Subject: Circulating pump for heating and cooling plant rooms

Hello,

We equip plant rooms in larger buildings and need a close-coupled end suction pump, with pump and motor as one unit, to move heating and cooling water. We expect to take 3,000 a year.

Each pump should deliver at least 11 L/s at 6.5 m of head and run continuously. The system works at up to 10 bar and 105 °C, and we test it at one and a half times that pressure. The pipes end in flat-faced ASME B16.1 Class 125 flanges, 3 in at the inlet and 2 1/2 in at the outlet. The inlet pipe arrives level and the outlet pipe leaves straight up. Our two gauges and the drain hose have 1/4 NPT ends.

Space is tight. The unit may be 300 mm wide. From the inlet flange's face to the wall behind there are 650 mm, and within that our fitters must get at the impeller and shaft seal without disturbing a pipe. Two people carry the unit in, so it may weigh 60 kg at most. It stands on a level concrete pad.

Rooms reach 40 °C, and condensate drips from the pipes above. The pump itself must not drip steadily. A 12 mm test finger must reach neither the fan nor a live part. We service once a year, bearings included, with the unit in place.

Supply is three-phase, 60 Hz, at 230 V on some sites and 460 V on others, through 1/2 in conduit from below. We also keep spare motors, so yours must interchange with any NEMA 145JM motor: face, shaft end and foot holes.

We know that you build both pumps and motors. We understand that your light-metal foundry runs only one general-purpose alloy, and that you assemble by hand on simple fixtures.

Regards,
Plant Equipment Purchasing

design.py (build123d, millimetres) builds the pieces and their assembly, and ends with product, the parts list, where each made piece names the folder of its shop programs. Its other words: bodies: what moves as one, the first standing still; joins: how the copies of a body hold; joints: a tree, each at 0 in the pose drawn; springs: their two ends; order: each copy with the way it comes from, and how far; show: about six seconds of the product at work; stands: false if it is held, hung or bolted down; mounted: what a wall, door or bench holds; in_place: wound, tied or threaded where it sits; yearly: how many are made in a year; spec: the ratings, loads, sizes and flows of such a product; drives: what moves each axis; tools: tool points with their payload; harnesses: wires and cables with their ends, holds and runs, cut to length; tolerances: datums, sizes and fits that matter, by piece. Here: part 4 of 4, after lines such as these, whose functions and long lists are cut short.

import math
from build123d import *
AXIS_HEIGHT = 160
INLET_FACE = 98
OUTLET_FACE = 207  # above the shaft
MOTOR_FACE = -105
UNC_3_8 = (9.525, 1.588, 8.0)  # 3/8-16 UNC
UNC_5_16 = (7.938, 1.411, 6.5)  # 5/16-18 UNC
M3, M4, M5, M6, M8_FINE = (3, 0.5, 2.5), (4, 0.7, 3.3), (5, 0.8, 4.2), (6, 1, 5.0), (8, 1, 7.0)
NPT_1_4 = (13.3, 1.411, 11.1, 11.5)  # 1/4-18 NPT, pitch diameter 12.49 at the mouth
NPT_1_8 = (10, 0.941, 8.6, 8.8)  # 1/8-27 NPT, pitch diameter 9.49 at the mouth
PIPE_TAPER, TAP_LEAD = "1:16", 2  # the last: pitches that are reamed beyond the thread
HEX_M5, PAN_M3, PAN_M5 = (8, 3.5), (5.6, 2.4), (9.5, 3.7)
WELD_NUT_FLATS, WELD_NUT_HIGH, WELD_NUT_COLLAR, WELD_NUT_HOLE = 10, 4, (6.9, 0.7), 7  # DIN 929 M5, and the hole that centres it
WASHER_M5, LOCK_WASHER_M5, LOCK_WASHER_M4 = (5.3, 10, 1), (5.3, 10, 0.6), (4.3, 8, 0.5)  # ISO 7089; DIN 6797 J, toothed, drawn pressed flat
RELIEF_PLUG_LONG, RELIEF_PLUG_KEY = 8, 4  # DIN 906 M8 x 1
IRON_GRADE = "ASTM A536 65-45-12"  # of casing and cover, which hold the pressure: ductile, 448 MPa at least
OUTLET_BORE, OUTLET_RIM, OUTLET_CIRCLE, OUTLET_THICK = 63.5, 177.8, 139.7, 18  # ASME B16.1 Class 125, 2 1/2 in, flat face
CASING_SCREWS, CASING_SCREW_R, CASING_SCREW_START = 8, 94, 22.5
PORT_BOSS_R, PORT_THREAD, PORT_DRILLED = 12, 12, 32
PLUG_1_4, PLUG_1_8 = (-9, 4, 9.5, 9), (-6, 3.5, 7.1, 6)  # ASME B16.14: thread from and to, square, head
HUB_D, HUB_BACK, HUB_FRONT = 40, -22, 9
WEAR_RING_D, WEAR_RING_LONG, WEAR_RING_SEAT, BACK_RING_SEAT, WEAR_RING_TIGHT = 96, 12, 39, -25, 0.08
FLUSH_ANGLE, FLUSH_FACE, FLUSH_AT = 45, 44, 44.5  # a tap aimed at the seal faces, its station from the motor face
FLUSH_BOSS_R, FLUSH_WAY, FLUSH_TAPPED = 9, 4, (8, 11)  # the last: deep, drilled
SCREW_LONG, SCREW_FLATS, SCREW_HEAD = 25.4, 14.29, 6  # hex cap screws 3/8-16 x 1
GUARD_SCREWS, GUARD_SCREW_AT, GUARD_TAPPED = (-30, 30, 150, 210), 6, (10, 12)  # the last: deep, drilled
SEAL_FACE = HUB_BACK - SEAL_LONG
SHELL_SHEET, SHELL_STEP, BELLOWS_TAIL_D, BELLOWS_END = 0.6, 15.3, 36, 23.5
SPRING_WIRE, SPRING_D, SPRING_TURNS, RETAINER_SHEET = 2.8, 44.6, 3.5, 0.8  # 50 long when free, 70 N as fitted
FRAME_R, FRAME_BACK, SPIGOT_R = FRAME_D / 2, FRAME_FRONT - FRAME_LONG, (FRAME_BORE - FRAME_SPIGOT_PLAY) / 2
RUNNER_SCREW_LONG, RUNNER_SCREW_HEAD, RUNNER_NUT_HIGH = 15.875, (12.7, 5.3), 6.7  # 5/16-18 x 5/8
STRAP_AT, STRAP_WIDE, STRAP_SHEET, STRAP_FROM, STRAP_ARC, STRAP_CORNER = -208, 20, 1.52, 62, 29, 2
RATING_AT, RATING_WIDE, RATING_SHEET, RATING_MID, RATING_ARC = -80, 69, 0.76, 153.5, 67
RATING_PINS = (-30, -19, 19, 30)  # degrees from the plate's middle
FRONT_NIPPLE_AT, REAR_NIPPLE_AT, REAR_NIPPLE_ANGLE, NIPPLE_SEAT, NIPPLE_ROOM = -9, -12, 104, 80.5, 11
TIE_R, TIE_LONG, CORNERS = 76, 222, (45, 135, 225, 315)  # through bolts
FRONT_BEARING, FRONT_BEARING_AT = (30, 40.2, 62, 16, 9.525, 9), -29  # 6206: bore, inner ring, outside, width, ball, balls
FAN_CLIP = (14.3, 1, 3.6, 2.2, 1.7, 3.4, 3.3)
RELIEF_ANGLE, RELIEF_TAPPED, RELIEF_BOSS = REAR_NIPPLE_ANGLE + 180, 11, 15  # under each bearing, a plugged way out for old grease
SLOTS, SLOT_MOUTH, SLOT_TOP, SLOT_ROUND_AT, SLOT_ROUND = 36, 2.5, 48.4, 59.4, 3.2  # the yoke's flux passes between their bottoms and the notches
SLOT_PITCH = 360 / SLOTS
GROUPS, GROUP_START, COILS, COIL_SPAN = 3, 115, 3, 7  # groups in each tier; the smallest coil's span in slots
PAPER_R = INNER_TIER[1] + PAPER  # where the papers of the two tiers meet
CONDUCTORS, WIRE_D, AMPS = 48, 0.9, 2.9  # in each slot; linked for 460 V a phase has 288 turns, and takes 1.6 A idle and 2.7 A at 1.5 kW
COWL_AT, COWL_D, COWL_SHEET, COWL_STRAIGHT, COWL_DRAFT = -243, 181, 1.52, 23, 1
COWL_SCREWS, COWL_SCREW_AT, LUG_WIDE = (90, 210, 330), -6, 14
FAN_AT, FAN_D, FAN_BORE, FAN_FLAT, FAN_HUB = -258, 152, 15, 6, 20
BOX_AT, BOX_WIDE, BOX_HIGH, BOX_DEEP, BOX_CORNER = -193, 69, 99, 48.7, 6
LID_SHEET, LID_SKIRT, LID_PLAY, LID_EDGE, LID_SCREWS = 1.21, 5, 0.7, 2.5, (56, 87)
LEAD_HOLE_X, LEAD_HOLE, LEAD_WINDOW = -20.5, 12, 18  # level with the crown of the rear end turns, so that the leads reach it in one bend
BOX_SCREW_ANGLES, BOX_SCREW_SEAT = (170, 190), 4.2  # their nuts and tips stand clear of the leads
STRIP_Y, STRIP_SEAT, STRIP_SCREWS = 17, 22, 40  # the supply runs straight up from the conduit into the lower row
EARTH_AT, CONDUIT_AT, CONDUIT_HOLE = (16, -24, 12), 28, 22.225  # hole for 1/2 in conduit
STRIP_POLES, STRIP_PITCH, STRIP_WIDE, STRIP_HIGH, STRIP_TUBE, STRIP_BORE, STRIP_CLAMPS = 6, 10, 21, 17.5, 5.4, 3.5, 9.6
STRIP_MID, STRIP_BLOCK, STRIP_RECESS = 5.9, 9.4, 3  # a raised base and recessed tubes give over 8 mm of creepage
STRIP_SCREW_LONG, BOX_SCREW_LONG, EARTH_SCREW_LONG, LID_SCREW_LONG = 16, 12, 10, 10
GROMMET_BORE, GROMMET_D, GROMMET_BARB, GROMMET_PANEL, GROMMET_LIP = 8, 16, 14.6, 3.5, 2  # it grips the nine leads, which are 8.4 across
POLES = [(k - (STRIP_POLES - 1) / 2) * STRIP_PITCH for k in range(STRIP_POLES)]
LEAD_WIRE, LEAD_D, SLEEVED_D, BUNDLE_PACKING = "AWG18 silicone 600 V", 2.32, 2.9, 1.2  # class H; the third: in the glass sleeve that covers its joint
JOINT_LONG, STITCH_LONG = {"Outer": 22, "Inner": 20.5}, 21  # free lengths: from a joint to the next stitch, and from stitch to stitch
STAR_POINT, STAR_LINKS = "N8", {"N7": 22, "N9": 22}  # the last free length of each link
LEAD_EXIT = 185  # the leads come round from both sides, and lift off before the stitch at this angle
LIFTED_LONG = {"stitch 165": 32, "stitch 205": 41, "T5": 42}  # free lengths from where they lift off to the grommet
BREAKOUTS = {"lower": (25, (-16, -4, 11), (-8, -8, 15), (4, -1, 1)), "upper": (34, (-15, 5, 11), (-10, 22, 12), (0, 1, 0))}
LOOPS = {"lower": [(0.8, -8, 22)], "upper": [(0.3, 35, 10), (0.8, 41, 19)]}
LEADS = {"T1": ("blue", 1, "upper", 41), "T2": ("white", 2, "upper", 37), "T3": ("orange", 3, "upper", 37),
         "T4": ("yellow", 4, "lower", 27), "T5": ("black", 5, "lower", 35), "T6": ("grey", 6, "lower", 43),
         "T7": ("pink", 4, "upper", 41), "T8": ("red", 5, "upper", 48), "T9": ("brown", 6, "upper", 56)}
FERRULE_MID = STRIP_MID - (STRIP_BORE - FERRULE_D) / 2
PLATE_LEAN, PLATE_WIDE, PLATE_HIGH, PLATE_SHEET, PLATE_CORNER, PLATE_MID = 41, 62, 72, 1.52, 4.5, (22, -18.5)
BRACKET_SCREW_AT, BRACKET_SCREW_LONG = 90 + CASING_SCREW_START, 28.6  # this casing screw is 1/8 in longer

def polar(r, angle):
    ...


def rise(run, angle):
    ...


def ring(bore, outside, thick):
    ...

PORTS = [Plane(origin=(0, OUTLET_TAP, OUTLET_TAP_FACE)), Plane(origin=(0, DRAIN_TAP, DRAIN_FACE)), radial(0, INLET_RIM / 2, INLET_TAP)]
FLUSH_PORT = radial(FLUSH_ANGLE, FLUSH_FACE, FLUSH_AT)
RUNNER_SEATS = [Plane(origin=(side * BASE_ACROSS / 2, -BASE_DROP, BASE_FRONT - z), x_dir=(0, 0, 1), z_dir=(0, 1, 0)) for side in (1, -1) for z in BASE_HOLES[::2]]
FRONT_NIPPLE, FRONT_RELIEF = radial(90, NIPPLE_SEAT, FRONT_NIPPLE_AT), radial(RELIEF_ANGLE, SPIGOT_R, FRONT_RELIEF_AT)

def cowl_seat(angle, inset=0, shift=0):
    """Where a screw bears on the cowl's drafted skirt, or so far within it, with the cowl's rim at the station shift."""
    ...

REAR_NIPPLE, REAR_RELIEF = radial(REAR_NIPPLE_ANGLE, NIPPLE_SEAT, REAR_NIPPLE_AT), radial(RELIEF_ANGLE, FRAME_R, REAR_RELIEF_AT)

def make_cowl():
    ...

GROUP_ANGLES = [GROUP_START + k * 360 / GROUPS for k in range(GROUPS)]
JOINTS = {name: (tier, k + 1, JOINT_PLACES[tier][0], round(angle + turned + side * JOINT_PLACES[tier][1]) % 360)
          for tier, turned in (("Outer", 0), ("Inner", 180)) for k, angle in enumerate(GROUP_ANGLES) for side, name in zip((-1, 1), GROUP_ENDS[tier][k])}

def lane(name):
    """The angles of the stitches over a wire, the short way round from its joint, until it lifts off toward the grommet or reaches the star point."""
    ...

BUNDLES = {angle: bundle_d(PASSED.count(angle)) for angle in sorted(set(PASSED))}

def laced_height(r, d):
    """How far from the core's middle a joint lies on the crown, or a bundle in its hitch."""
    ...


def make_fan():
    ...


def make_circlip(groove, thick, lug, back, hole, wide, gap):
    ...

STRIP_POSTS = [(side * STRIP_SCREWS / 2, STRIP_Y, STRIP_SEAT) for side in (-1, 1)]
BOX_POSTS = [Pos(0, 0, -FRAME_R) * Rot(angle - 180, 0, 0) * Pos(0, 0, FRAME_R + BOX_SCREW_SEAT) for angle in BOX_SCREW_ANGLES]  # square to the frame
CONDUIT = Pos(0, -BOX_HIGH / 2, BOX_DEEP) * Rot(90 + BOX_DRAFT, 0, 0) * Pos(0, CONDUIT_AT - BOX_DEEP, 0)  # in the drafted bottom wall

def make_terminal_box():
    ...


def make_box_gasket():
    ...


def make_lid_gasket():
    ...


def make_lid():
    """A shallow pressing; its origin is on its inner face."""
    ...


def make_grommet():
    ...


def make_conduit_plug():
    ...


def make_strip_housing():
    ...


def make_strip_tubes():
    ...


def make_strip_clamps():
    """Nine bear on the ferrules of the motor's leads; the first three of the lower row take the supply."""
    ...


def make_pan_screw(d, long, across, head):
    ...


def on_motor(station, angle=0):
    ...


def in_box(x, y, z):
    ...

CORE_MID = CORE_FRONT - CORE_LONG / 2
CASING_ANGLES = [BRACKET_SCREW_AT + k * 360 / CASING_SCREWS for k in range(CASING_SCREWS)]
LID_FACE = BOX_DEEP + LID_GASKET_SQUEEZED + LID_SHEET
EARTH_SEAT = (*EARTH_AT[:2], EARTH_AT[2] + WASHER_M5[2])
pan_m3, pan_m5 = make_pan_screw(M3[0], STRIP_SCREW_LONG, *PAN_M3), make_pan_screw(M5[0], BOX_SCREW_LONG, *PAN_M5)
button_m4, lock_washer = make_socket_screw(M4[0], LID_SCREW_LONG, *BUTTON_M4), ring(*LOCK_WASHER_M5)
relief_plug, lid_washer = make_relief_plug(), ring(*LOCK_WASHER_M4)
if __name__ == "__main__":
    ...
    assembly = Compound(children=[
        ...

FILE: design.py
        on_motor(0) * Location(FRONT_RELIEF) * relief_plug,  # Relief plug-1
        on_motor(FRAME_BACK) * Location(REAR_RELIEF) * relief_plug,  # Relief plug-2
        on_motor(FAN_AT) * make_fan(),  # Fan-1
        on_motor(FAN_AT - FAN_HUB - FAN_CLIP[1], 180) * make_circlip(*FAN_CLIP),  # Fan circlip-1
        on_motor(COWL_AT) * make_cowl(),  # Fan cowl-1
        *[on_motor(COWL_AT) * Location(cowl_seat(a)) * button_m4 for a in COWL_SCREWS],  # Cowl screw
        on_motor(BOX_AT, 180) * make_box_gasket(),  # Box gasket-1
        in_box(0, 0, 0) * make_terminal_box(),  # Terminal box-1
        *[in_box(0, 0, 0) * seat * lock_washer for seat in (*BOX_POSTS, Pos(EARTH_SEAT))],  # Lock washer
        *[in_box(0, 0, 0) * post * Pos(0, 0, LOCK_WASHER_M5[2]) * pan_m5 for post in BOX_POSTS],  # Box screw
        in_box(LEAD_HOLE_X, 0, 0) * make_grommet(),  # Lead grommet-1
        in_box(0, STRIP_Y, STRIP_SEAT) * make_strip_housing(),  # Terminal strip housing-1
        in_box(0, STRIP_Y, STRIP_SEAT) * make_strip_tubes(),  # Terminal strip tubes-1
        in_box(0, STRIP_Y, STRIP_SEAT) * make_strip_clamps(),  # Terminal strip screws-1
        *[in_box(*post) * Pos(0, 0, STRIP_BLOCK) * pan_m3 for post in STRIP_POSTS],  # Strip screw
        in_box(*EARTH_AT) * ring(*WASHER_M5),  # Earth washer-1
        in_box(*EARTH_SEAT) * Pos(0, 0, LOCK_WASHER_M5[2]) * make_pan_screw(M5[0], EARTH_SCREW_LONG, *PAN_M5),  # Earth screw-1
        in_box(0, 0, 0) * CONDUIT * make_conduit_plug(),  # Conduit plug-1
        in_box(0, 0, BOX_DEEP) * make_lid_gasket(),  # Lid gasket-1
        in_box(0, 0, LID_FACE - LID_SHEET) * make_lid(),  # Box lid-1
        *[in_box(0, 0, LID_FACE) * place * lid_washer for place in GridLocations(*LID_SCREWS, 2, 2)],  # Lid washer
        *[in_box(0, 0, LID_FACE + LOCK_WASHER_M4[2]) * place * button_m4 for place in GridLocations(*LID_SCREWS, 2, 2)],  # Lid screw
    ])


# ================================================================ Product

GREEN = "#3c8c7a paint"
SEAL_SEAT = "mechanical seal seat 1 1/4 in, ceramic in EPDM cup, for a 1 7/8 in bore"
SEAL_HEAD = "mechanical seal head 1 1/4 in, carbon, EPDM bellows, stainless spring 70 N, 12 bar, 121 C"
BEARING_6206 = "deep groove ball bearing 6206-Z C3, 30 x 62 x 16, one shield"
BEARING_6203 = "deep groove ball bearing 6203-Z C3, 17 x 40 x 12, one shield"
STRIP = "terminal strip with raised base, 6 poles at 10 mm, 4 mm2, two wires to a clamp, 600 V, 30 A"
SEAL_HEAD_COPIES = ["Seal carbon-1", "Seal bellows-1", "Seal shell-1", "Seal band-1"]
FRONT, REAR, NEAR, FAR, UP, DOWN = [1, 0, 0], [-1, 0, 0], [0, -1, 0], [0, 1, 0], [0, 0, 1], [0, 0, -1]


def made(folder, material, finish, **more):
    return {"folder": folder, "material": material, "finish": finish, **more}


def bought(name, material, finish, grams, **more):
    return {"bought": name, "material": material, "finish": finish, "grams": grams, **more}


def male(thread, start, end, **more):
    return [{"male": True, "d": thread[0], "pitch": thread[1], "from": [0, 0, start], "to": [0, 0, end], **more}]


def female(thread, ports, deep, **more):
    return [{"male": False, "d": thread[0], "pitch": thread[1], "from": list(port.origin), "to": list(port.offset(-deep).origin), **more} for port in ports]


def clamp_threads(is_male, top):
    start = STRIP_MID + STRIP_BORE / 2
    return [{"male": is_male, "d": M3[0], "pitch": M3[1], "from": [p.position.X, p.position.Y, start], "to": [p.position.X, p.position.Y, top]}
            for p in GridLocations(STRIP_PITCH, STRIP_CLAMPS, STRIP_POLES, 2)]


def copies(name, count):
    return [f"{name}-{k + 1}" for k in range(count)]


def put(what, way, travel):
    return {"put": [what] if isinstance(what, str) else what, "from": way, "travel": travel}


def outward(angle):
    return [0, *polar(1, angle)]


def liners_of(angle):
    """The liners of the slots that the group about this angle lies in."""
    return [f"Slot liner-{round(angle / SLOT_PITCH + side * (COIL_SPAN / 2 + coil)) % SLOTS + 1}" for side in (-1, 1) for coil in range(COILS)]


def on_end_turns(r, angle, d):
    """The middle of a wire or bundle of this diameter that lies on the rear end turns."""
    return list((on_motor(CORE_MID - laced_height(r, d), angle) * Pos(r, 0)).position)


def box_point(x, y, z):
    return list(in_box(x, y, z).position)


def toward(start, end):
    return list((Vector(end) - Vector(start)).normalized())


LACED_PLACES = {**{name: on_end_turns(r, angle, WIRE_D) for name, (_, _, r, angle) in JOINTS.items()},
                **{f"stitch {angle}": on_end_turns(PAPER_R, angle, d) for angle, d in BUNDLES.items()},
                "exit": on_end_turns(PAPER_R, LEAD_EXIT, SLEEVED_D)}


def fused_joint(name, onward):
    """A lead fused to the end of a group's magnet wire; it points at the next place on its way."""
    tier, number, *_ = JOINTS[name]
    at = LACED_PLACES[name]
    return {"on": f"{tier} winding group-{number}", "by": "weld", "at": at, "out": toward(at, LACED_PLACES[onward])}


def strip_clamp(pole, row):
    """A ferrule, crimped on once its lead is through grommet and box. The upper row is wired with the strip in the hand, the lower once it is screwed down."""
    side = 1 if row == "upper" else -1
    end = {"on": "Terminal strip tubes-1", "by": "ferrule", "out": [0, 0, side], "fitted_in_place": True,
           "at": box_point(POLES[pole - 1], STRIP_Y + side * (STRIP_WIDE / 2 - STRIP_RECESS), STRIP_SEAT + FERRULE_MID)}
    return end if row == "upper" else {**end, "after": "Strip screw-1"}


def laced_way(name):
    """A wire's joint, and the stitches that hold it from there on."""
    return [name, *[f"stitch {angle}" for angle in lane(name)[1:]]]


def stitch_holds(names):
    return {f"stitch {angle}": {"by": "Lead lacing-1", "at": LACED_PLACES[f"stitch {angle}"], "along": outward(angle + 90)}
            for name in names for angle in lane(name)[1:]}


def sleeved(*via):
    """A stretch in the silicone glass sleeve that is slid over a joint."""
    return {"via": list(via), "cover": "white sleeve"}


def laced_runs(names):
    """From these joints to their first stitches, and on from stitch to stitch."""
    steps = dict.fromkeys(step for way in map(laced_way, names) for step in zip(way, way[1:]))
    return [sleeved(a, JOINT_LONG[JOINTS[a][0]], b) if a in JOINTS else [a, STITCH_LONG, b] for a, b in steps]


def motor_leads():
    """The nine leads: from their joints round the rear end turns, through the grommet and under the strip to its clamps."""
    grommet = {"by": "Lead grommet-1", "at": box_point(LEAD_HOLE_X, 0, -GROMMET_PANEL / 2), "along": NEAR, "after": "Lead grommet-1"}
    ends, holds, wires = {}, {**stitch_holds(LEADS), "grommet": grommet}, []
    runs = [*laced_runs(LEADS), *[sleeved(place, long, "grommet") if place in JOINTS else [place, long, "grommet"] for place, long in LIFTED_LONG.items()]]
    for row, (long, through, at, along) in BREAKOUTS.items():
        holds[row] = {"at": box_point(*at), "along": toward(box_point(0, 0, 0), box_point(*along))}
        runs.append(["grommet", long, box_point(*through), row])
    for name, (colour, pole, row, long) in LEADS.items():
        clamp, start = f"pole {pole} {row}", BREAKOUTS[row][2][0]
        ends[name], ends[clamp] = fused_joint(name, [*laced_way(name), "exit"][1]), strip_clamp(pole, row)
        loop = [box_point(start + share * (POLES[pole - 1] - start), y, z) for share, y, z in LOOPS[row]]
        runs.append({"via": [row, long, *loop, clamp], "dressed": True})
        wires.append([name, f"{name}.1", f"{clamp}.1", f"{LEAD_WIRE} {colour}", AMPS])
    return {"name": "Motor leads", "after": "Lead lacing-1", "ends": ends, "holds": holds, "runs": runs, "wires": wires}


def star_links():
    """The star point inside the winding: the ends of two phases are linked to that of the other."""
    ends, runs, wires = {}, laced_runs(STAR_LINKS), []
    for name, long in STAR_LINKS.items():
        way, far = [*laced_way(name), STAR_POINT], f"{STAR_POINT} from {name}"
        ends[name], ends[far] = fused_joint(name, way[1]), fused_joint(STAR_POINT, way[-2])
        runs.append(sleeved(way[-2], long, far))
        wires.append(["STAR", f"{name}.1", f"{far}.1", f"{LEAD_WIRE} black", AMPS])
    return {"name": "Star point", "after": "Lead lacing-1", "ends": ends, "holds": stitch_holds(STAR_LINKS), "runs": runs, "wires": wires}


PAPERS = {"Outer": copies("Phase paper", 2 * GROUPS), "Inner": copies("Inner phase paper", 2 * GROUPS)}

product = {
    "name": "Close-coupled end suction pump",
    "yearly": 3000,
    "pieces": {
        "Casing": made("casing", "cast iron", GREEN, threads=female(NPT_1_4, PORTS, PORT_THREAD, taper=PIPE_TAPER), grade=IRON_GRADE),
        "Wear ring": made("wear_ring", "phosphor bronze", "bronze"),
        "Cover": made("cover", "cast iron", GREEN, threads=female(NPT_1_8, [FLUSH_PORT], FLUSH_TAPPED[0], taper=PIPE_TAPER), grade=IRON_GRADE),
        "Nameplate bracket": made("plate_bracket", "structural steel S355", GREEN),
        "Pump nameplate": made("pump_plate", "aluminium 5052-H32", "black paint"),
        "Impeller": made("impeller", "phosphor bronze", "bronze"),
        "Impeller washer": made("impeller_washer", "stainless steel 303", "stainless steel"),
        "Shaft sleeve": made("sleeve", "phosphor bronze", "bronze"),
        "Deflector": made("deflector", "rubber EPDM", "black rubber"),
        "Motor frame": made("frame", "mild steel S235", GREEN),
        "Motor foot": made("motor_foot", "steel DC01", GREEN),
        "Frame strap": made("frame_strap", "steel DC01", GREEN),
        "Motor runner": made("motor_runner", "steel DC01", GREEN),
        "Window guard": made("window_guard", "steel DC01", GREEN),
        "Rating plate": made("rating_plate", "aluminium 5052-H32", "black paint"),
        "Stator core": made("stator_core", "electrical steel M400-50A", "varnished steel"),
        "Slot liner": made("slot_liner", "polyester film", "white plastic"),
        "Slot wedge": made("slot_wedge", "polyester film", "white plastic"),
        "Outer winding group": made("outer_winding", "copper winding", "copper"),
        "Inner winding group": made("inner_winding", "copper winding", "copper"),
        "Phase paper": made("phase_paper", "aramid paper", "#e6dcc0 plastic"),
        "Inner phase paper": made("inner_phase_paper", "aramid paper", "#e6dcc0 plastic"),
        "Shaft": made("shaft", "steel C45", "steel"),
        "Rotor core": made("rotor_core", "electrical steel M400-50A", "dark grey paint"),
        "Rotor cage": made("rotor_cage", "aluminium A380", "aluminium"),
        "Front shield": made("front_shield", "cast iron", GREEN),
        "Bearing cap": made("bearing_cap", "aluminium A380", "aluminium"),
        "Rear shield": made("rear_shield", "aluminium A380", GREEN),
        "Fan": made("fan", "PA6-GF30", "black plastic"),
        "Fan cowl": made("cowl", "steel DC01", GREEN),
        "Terminal box": made("terminal_box", "aluminium A380", GREEN),
        "Box gasket": made("box_gasket", "foam", "#2f7263 plastic"),
        "Lid gasket": made("lid_gasket", "rubber CR", "black rubber"),
        "Box lid": made("lid", "steel DC01", GREEN),
        # The pipe plugs are set with thread sealant, two turns past hand-tight.
        "Pipe plug": bought("square head pipe plug 1/4 NPT", "steel", GREEN, 22, threads=male(NPT_1_4, *PLUG_1_4[:2], taper=PIPE_TAPER)),
        "Flush plug": bought("square head pipe plug 1/8 NPT", "steel", GREEN, 8, threads=male(NPT_1_8, *PLUG_1_8[:2], taper=PIPE_TAPER)),
        "Casing screw": bought("hex cap screw 3/8-16 x 1, grade 5", "steel", GREEN, 21, threads=male(UNC_3_8, 0, -SCREW_LONG)),
        "Bracket screw": bought("hex cap screw 3/8-16 x 1 1/8, grade 5", "steel", GREEN, 23, threads=male(UNC_3_8, 0, -BRACKET_SCREW_LONG)),
        "Motor screw": bought("hex cap screw 3/8-16 x 1, grade 5, zinc plated", "steel", GREEN, 21, threads=male(UNC_3_8, 0, -SCREW_LONG)),
        "Motor washer": bought("flat washer 3/8 narrow", "steel", GREEN, 2.3),
        "Impeller screw": bought("hex cap screw 3/8-16 x 1, stainless, with locking patch", "stainless steel 304", "stainless steel", 21,
                                 threads=male(UNC_3_8, 0, -SCREW_LONG)),
        "Key": bought("square key 3/16 x 7/8 in", "stainless steel 304", "stainless steel", 4),
        "Casing O-ring": {"bought": "ORING 156x3", "material": "rubber EPDM"},
        "Hub O-ring": {"bought": "ORING 26x1.5", "material": "rubber EPDM"},
        "Screw sealing ring": bought("flat sealing ring DIN 7603 10 x 14 x 1, copper, for M10", "copper", "copper", 0.7),
        "Sleeve O-ring": {"bought": "ORING 25x1.5", "material": "rubber EPDM"},
        "Seal seat": bought(SEAL_SEAT, "alumina ceramic", "white plastic", 20),
        "Seal cup": bought(SEAL_SEAT, "rubber EPDM", "black rubber", 5),
        "Seal carbon": bought(SEAL_HEAD, "graphite", "black plastic", 9),
        "Seal bellows": bought(SEAL_HEAD, "rubber EPDM", "black rubber", 6),
        "Seal shell": bought(SEAL_HEAD, "stainless steel 304", "stainless steel", 12),
        "Seal band": bought(SEAL_HEAD, "stainless steel 304", "stainless steel", 4),
        "Seal spring": bought("compression spring 2.8 x 44.6 x 50, 3.5 coils, ground ends, 70 N, of the seal head", "stainless steel 304", "stainless steel", 20),
        "Seal retainer": bought(SEAL_HEAD, "stainless steel 304", "stainless steel", 9),
        "Front bearing inner": bought(BEARING_6206, "bearing steel 100Cr6", "bright steel", 105),
        "Front bearing outer": bought(BEARING_6206, "bearing steel 100Cr6", "bright steel", 95),
        "Rear bearing inner": bought(BEARING_6203, "bearing steel 100Cr6", "bright steel", 32),
        "Rear bearing outer": bought(BEARING_6203, "bearing steel 100Cr6", "bright steel", 33),
        "Bearing circlip": bought("shaft circlip DIN 471 30 x 1.5, groove 28.6 x 1.6", "spring steel", "blackened spring steel", 3.2),
        "Fan circlip": bought("shaft circlip DIN 471 15 x 1, groove 14.3 x 1.1", "spring steel", "blackened spring steel", 0.7),
        "Wave washer": bought("wave spring washer for bearing 6203, 39.6 x 33.2 x 0.5, 70 N", "spring steel", "bright steel", 1.4, flexible=True),
        "Grounding ring": bought("shaft grounding ring 36 x 54 x 7.5, conductive fibres, press fit", "aluminium", "aluminium", 22),
        "Cap screw": {"bought": "ISO4762 M5x40"},
        "Through bolt": bought("hex head motor through bolt M5 x 222", "steel", "zinc steel", 35, threads=male(M5, 20 - TIE_LONG, -TIE_LONG)),
        "Grease nipple": bought("grease nipple M6, straight, long hexagon", "zinc steel", GREEN, 4, threads=male(M6, -5.5, 0)),
        "Relief plug": bought("taper screw plug DIN906 M8x1, steel, hexagon socket 4", "mild steel S235", GREEN, 2.5,
                              threads=male(M8_FINE, 0, -RELIEF_PLUG_LONG, taper=PIPE_TAPER)),
        "Drive screw": bought("round head drive screw type U, No. 2 x 1/8, spiral knurled", "steel", "brass", 0.3),
        "Cowl screw": {"bought": "ISO7380 M4x10", "finish": GREEN},
        "Lid screw": {"bought": "ISO7380 M4x10", "finish": GREEN},
        "Guard screw": {"bought": "ISO7380 M4x10", "finish": GREEN},
        "Runner screw": bought("hex cap screw 5/16-18 x 5/8, grade 5, zinc plated", "steel", GREEN, 12, threads=male(UNC_5_16, 0, -RUNNER_SCREW_LONG)),
        "Runner nut": bought("hex lock nut 5/16-18, all metal, zinc plated", "steel", GREEN, 5,
                             threads=female(UNC_5_16, [Plane.XY.offset(RUNNER_NUT_HIGH)], RUNNER_NUT_HIGH)),
        "Box screw": {"bought": "ISO7045 M5x12"},
        "Weld nut": bought("hexagon weld nut DIN 929 M5, unplated", "mild steel S235", "steel", 1.7,
                           threads=female(M5, [Plane.XY.offset(WELD_NUT_COLLAR[1])], WELD_NUT_HIGH + WELD_NUT_COLLAR[1])),
        "Earth screw": {"bought": "ISO7045 M5x10"},
        "Lock washer": bought("toothed lock washer DIN 6797 J 5.3, for M5, zinc plated", "spring steel", "zinc steel", 0.2),
        "Lid washer": bought("toothed lock washer DIN 6797 J 4.3, for M4, zinc plated", "spring steel", GREEN, 0.1),
        "Earth washer": {"bought": "ISO7089 M5"},
        "Strip screw": bought(f"insulating pan head screw M3 x {STRIP_SCREW_LONG}, nylon", "PA6", "white plastic", 0.2, threads=male(M3, 0, -STRIP_SCREW_LONG)),
        "Lacing": bought("flat braided polyester lacing cord 2 x 0.4, class F", "polyester", "white plastic", 2),
        "Lead lacing": bought("flat braided polyester lacing cord 2 x 0.4, class F, for the lead end", "polyester", "white plastic", 2),
        "Lead grommet": bought("silicone rubber grommet for a 12 mm hole, 12 x 8, 3.5 mm panel, 180 C", "silicone", "black rubber", 1, flexible=True),
        "Conduit plug": bought("snap-in hole plug for a 1/2 in conduit hole", "PA6", "black plastic", 1.6, flexible=True),
        "Terminal strip housing": bought(STRIP, "pa6", "white plastic", 9.1),
        "Terminal strip tubes": bought(STRIP, "brass", "brass", 10.2, threads=clamp_threads(False, STRIP_MID + 2.4)),
        "Terminal strip screws": bought(STRIP, "zinc steel", "zinc steel", 3.9, threads=clamp_threads(True, STRIP_HIGH - 3.6)),
    },
    "bodies": {
        "frame": ["Casing-1"],
        "rotor": ["Shaft-1", "Rotor core-1", "Rotor cage-1", "Front bearing inner-1", "Rear bearing inner-1", "Bearing circlip-1", "Fan-1", "Fan circlip-1",
                  "Deflector-1", "Shaft sleeve-1", "Sleeve O-ring-1", *SEAL_HEAD_COPIES, "Seal spring-1", "Seal retainer-1", "Key-1", "Impeller-1",
                  *copies("Hub O-ring", 2), "Impeller washer-1", "Screw sealing ring-1", "Impeller screw-1"],
    },
    "joins": [
        ["Wear ring-1", "Casing-1", "press"],
        ["Wear ring-2", "Cover-1", "press"],
        ["Seal cup-1", "Cover-1", "press"],
        ["Seal bellows-1", "Shaft sleeve-1", "press"],
        ["Seal carbon-1", "Seal bellows-1", "glue"],  # as the seal's maker fixes it
        ["Deflector-1", "Shaft-1", "press"],  # stretched on
        ["Pump nameplate-1", "Nameplate bracket-1", "glue"],
        ["Motor foot-1", "Motor frame-1", "weld"],  # short MIG beads along both sides of the cradle, before the frame is sized and bored
        ["Frame strap-1", "Motor frame-1", "weld"],  # spot welds
        *[[nut, "Motor frame-1", "weld"] for nut in copies("Weld nut", 2)],  # projection welds
        *[[screw, "Motor frame-1", "press"] for screw in copies("Drive screw", len(RATING_PINS))],
        ["Stator core-1", "Motor frame-1", "press"],
        # The stator's glue is the varnish that it is dipped in and baked with
        *[[piece, "Stator core-1", "glue"] for piece in copies("Slot liner", SLOTS) + copies("Slot wedge", SLOTS)],
        *[[f"{tier} winding group-{k + 1}", piece, "glue"]
          for tier, turned in (("Outer", 0), ("Inner", 180)) for k, angle in enumerate(GROUP_ANGLES) for piece in liners_of(angle + turned)],
        *[[piece, f"{tier} winding group-{k % GROUPS + 1}", "glue"] for tier, papers in PAPERS.items() for k, piece in enumerate(papers)],
        *[[cord, group, "tie"] for cord in ("Lacing-1", "Lead lacing-1") for group in copies("Outer winding group", GROUPS)],
        ["Rotor cage-1", "Rotor core-1", "overmould"],  # die-cast into its slots
        ["Rotor core-1", "Shaft-1", "press"],  # shrunk on hot
        ["Front bearing inner-1", "Shaft-1", "press"],
        ["Rear bearing inner-1", "Shaft-1", "press"],
        ["Grounding ring-1", "Bearing cap-1", "press"],
        ["Fan-1", "Shaft-1", "press"],
        ["Bearing circlip-1", "Shaft-1", "snap"],
        ["Fan circlip-1", "Shaft-1", "snap"],
        ["Conduit plug-1", "Terminal box-1", "snap"],
    ],
    "tolerances": {  # only their press fit keeps the wear rings from turning
        "Wear ring": {"features": [{"at": [0, 0, WEAR_RING_LONG / 2], "d": WEAR_RING_D + WEAR_RING_TIGHT, "size": "js7"}]},
        "Casing": {"features": [{"at": [0, 0, WEAR_RING_SEAT - WEAR_RING_LONG / 2], "d": WEAR_RING_D, "size": "H7"}]},
        "Cover": {"features": [{"at": [0, 0, BACK_RING_SEAT - MOTOR_FACE + WEAR_RING_LONG / 2], "d": WEAR_RING_D, "size": "H7"}]},
    },
    "joints": [{"name": "shaft", "type": "hinge", "on": "frame", "moves": "rotor",
                "at": [MOTOR_FACE + FRONT_BEARING_AT + FRONT_BEARING[3] / 2, 0, AXIS_HEIGHT], "axis": FRONT}],
    # A cage induction motor without magnets, gearing or brake; its peak is an estimate of the starting torque.
    "drives": [{"joint": "shaft", "by": ["Stator core-1", "Rotor core-1"], "rated": 8.1, "peak": 24, "speed": 1750 * 6, "brake": False}],
    "springs": [{"copy": "Seal spring-1", "from": ["rotor", [SEAL_FACE + SHELL_STEP, (SPRING_D - SPRING_WIRE) / 2, AXIS_HEIGHT]],
                 "to": ["rotor", [HUB_BACK - RETAINER_SHEET, (SPRING_D - SPRING_WIRE) / 2, AXIS_HEIGHT]]}],
    "tools": [{"on": "Impeller-1", "at": [0, 0, AXIS_HEIGHT], "payload_kg": 0.4}],  # the water in the impeller
    # Supply: 230/460 V, three phases, 60 Hz, 5.8/2.9 A, from the installer's starter with its isolator, fuses and overload relay.
    # The pump is sold without a cable. The installer's four AWG14 wires come in 1/2 in conduit, whose fitting takes the place of the conduit plug:
    # L1 to L3 go to the lower clamps of poles 1 to 3, the earth wire by an M5 ring to the earth screw.
    # In that order the phases turn the shaft the way of the casing's arrow.
    # The two box screws clamp the box's lands to the frame, metal on metal, and these carry the earth on; the lid screws carry it to the lid.
    # All have toothed washers and seats that are left unpainted; the grounding ring earths the shaft.
    # Motor, 1.5 kW: each of its nine leads and two star links carries 2.9 A at either voltage.
    # As delivered, for 460 V: T1 to T3 in the upper clamps of poles 1 to 3; on poles 4 to 6, T7 to T9 in the upper clamps and T4 to T6 in the lower.
    # For 230 V: T7 to T9 move to poles 1 to 3, in twin ferrules with T1 to T3; a three-pole bridge in the clamps that they leave joins T4 to T6.
    # The bridge and the three twin ferrules are packed with each pump.
    "harnesses": [motor_leads(), star_links()],
    "order": [
        # stator
        {"put": ["Motor frame-1"]},
        put("Motor foot-1", DOWN, 30),
        put("Frame strap-1", outward(STRAP_FROM + STRAP_ARC / 2), 20),
        put(copies("Weld nut", 2), FAR, 20),  # once the weldment is sized and drilled; it is bored and faced after this
        {"group": "stator", "steps": [
            {"put": ["Stator core-1"]},
            put(copies("Slot liner", SLOTS), REAR, 115),
            put(copies("Slot wedge", SLOTS), REAR, 115),  # the inserter pushes them in with their coils, in one stroke for each tier
            *[{"put": [group], "in_place": "wound"} for tier in ("Outer", "Inner") for group in copies(f"{tier} winding group", GROUPS)],
            *[put(piece, FRONT if k < GROUPS else REAR, 35) for papers in PAPERS.values() for k, piece in enumerate(papers)],
            {"put": ["Lacing-1"], "in_place": "tied"},
            {"put": ["Lead lacing-1"], "in_place": "tied"},  # over the leads and star links, once they are fused on and sleeved; all is then varnished
        ]},

        # The leads are tucked into the stator's bore while it is pressed in.
        put("@stator", FRONT, 225),  # down to the shoulder, on a fixture that takes the frame by its foot and the core by two bolt notches
        put("Lead grommet-1", NEAR, 15),  # the leads are fed out through its hole from the open rear end; it is slid over them and pushed home
        # rotor with its bearings and the front shield
        {"group": "rotor", "steps": [
            {"put": ["Shaft-1"]},
            {"group": "cast rotor", "steps": [{"put": ["Rotor core-1"]}, put("Rotor cage-1", FRONT, 125)]},  # the cage is cast in place
            put("@cast rotor", REAR, 235),  # its bore is sized first; on the shaft it is ground true to the bearing seats, balanced and painted
            {"group": "cap", "steps": [{"put": ["Bearing cap-1"]}, put("Grounding ring-1", REAR, 15)]},
            put("@cap", FRONT, 160),
            put(["Front bearing inner-1", "Front bearing outer-1"], FRONT, 145),
            put("Bearing circlip-1", FRONT, 130),
            put(["Rear bearing inner-1", "Rear bearing outer-1"], REAR, 60),
            put("Front shield-1", FRONT, 160),
            put(copies("Cap screw", 2), FRONT, 50),  # to 3 N m, with thread locker
        ]},
        put("@rotor", FRONT, 270),
        {"group": "rear shield", "steps": [{"put": ["Rear shield-1"]}, put("Wave washer-1", FRONT, 25)]},
        put("@rear shield", REAR, 60),
        put(copies("Through bolt", 4), REAR, 235),
        put("Grease nipple-1", UP, 15),
        put("Grease nipple-2", outward(REAR_NIPPLE_ANGLE), 15),
        put(copies("Relief plug", 2), outward(RELIEF_ANGLE), 15),  # they are taken out while the bearings are greased
        put("Fan-1", REAR, 35),
        put("Fan circlip-1", REAR, 20),
        put("Fan cowl-1", REAR, 60),
        *[put(screw, [-rise(1, COWL_DRAFT), *polar(1, angle)], 20) for screw, angle in zip(copies("Cowl screw", 3), COWL_SCREWS)],  # with thread locker
        # terminal box
        put("Box gasket-1", NEAR, 25),
        put("Terminal box-1", NEAR, 30),  # over the leads, which then get their ferrules
        *[put(washer, outward(angle), 55) for washer, angle in zip(copies("Lock washer", 2), BOX_SCREW_ANGLES)],
        *[put(screw, outward(angle), 60) for screw, angle in zip(copies("Box screw", 2), BOX_SCREW_ANGLES)],  # to 3 N m, with the leads held aside
        put(["Terminal strip housing-1", "Terminal strip tubes-1", "Terminal strip screws-1"], NEAR, 45),  # with its upper row wired
        put(copies("Strip screw", 2), NEAR, 50),  # then its lower row is wired
        put("Earth washer-1", NEAR, 45),
        put("Lock washer-3", NEAR, 45),
        put("Earth screw-1", NEAR, 50),
        put("Conduit plug-1", DOWN, 15),
        put("Lid gasket-1", NEAR, 10),
        put("Box lid-1", NEAR, 15),
        put(copies("Lid washer", 4), NEAR, 10),
        put(copies("Lid screw", 4), NEAR, 20),  # until the gasket is a fifth thinner
        # pump end
        put("Deflector-1", FRONT, 110),
        {"group": "sleeve", "steps": [{"put": ["Shaft sleeve-1"]}, put("Sleeve O-ring-1", REAR, 15)]},
        put("@sleeve", FRONT, 80),
        {"group": "cover", "steps": [
            {"put": ["Cover-1"]},
            put("Wear ring-2", FRONT, 20),
            put("Flush plug-1", outward(FLUSH_ANGLE), 85),
            put(["Seal seat-1", "Seal cup-1"], FRONT, 70),
        ]},
        put("@cover", FRONT, 115),
        put(copies("Motor washer", 4), FRONT, 10),
        put(copies("Motor screw", 4), FRONT, 28),
        put(SEAL_HEAD_COPIES, FRONT, 75),
        put("Hub O-ring-1", FRONT, 35),  # into the groove of the sleeve's spigot
        put("Key-1", FRONT, 35),
        put("Seal spring-1", FRONT, 60),
        {"group": "impeller", "steps": [{"put": ["Impeller-1"]}, put("Seal retainer-1", REAR, 10)]},
        put("@impeller", FRONT, 40),
        {"group": "washer", "steps": [{"put": ["Impeller washer-1"]}, put("Hub O-ring-2", REAR, 10)]},
        put("@washer", FRONT, 40),
        put("Screw sealing ring-1", FRONT, 35),
        put("Impeller screw-1", FRONT, 60),  # to 15 N m
        put("Casing O-ring-1", FRONT, 85),  # with silicone grease
        {"group": "casing", "steps": [{"put": ["Casing-1"]}, put("Wear ring-1", REAR, 85)]},
        put("@casing", FRONT, 90),
        put("Nameplate bracket-1", outward(90 + PLATE_LEAN), 45),
        *[{"put": [screw], "path": [[-35, 0, 0], [0, *polar(70, angle)]]}
          for screw, angle in zip(["Bracket screw-1", *copies("Casing screw", CASING_SCREWS - 1)], CASING_ANGLES)],  # crosswise, dry, to 24 N m
        put(copies("Pipe plug", 2), FRONT, 12),
        put("Pipe plug-3", FAR, 15),
        # runners and guards, after the pressure test
        put(copies("Motor runner", 2), DOWN, 40),
        *[{"put": [screw], "path": [[0, 0, 18], [0, math.copysign(60, seat.origin.X), 0]]} for screw, seat in zip(copies("Runner screw", 4), RUNNER_SEATS)],
        *[{"put": [nut], "path": [[0, 0, -12], [0, math.copysign(60, seat.origin.X), 0]]} for nut, seat in zip(copies("Runner nut", 4), RUNNER_SEATS)],
        put("Window guard-1", FAR, 100),
        put("Window guard-2", NEAR, 100),
        *[put(screw, outward(angle), 20) for screw, angle in zip(copies("Guard screw", 4), GUARD_SCREWS)],
        # nameplates, after painting
        put("Pump nameplate-1", outward(90 + PLATE_LEAN), 15),
        put("Rating plate-1", outward(RATING_MID), 20),
        *[put(screw, outward(RATING_MID + angle), 10) for screw, angle in zip(copies("Drive screw", len(RATING_PINS)), RATING_PINS)],
    ],
    "show": [{"move": {"shaft": 360}, "seconds": 2}, {"move": {"shaft": 2160}, "seconds": 4, "steady": True}],
    "stands": False,
    "mounted": ["Casing-1"],  # bolted to its pad; the motor hangs on the cover
    "spec": {
        "size": [502, 272, 367],
        "grams": 54500,
        "volts": 460,
        "watts": 1500,
        "mates": [  # the flanges are flat-faced Class 125 iron, which has the rim and holes of Class 150
            ["Casing-1", "class 150 flange 3", [INLET_FACE, 0, AXIS_HEIGHT], FRONT],
            ["Casing-1", "class 150 flange 2 1/2", [0, 0, AXIS_HEIGHT + OUTLET_FACE], UP],
            ["Casing-1", f"PCD {OUTLET_CIRCLE}"],
            ["Casing-1", "1/4 NPT"],
        ],
        "loads": [{"in": "Casing-1", "bar": 12}, {"joint": "shaft", "newton_metres": 8.1}],
        "flows": [{"of": "water", "bar": 12, "in": [INLET_FACE - 5, 0, AXIS_HEIGHT], "out": [0, 0, AXIS_HEIGHT + OUTLET_FACE - 5], "bore": 10}],  # between the vanes
    },
}
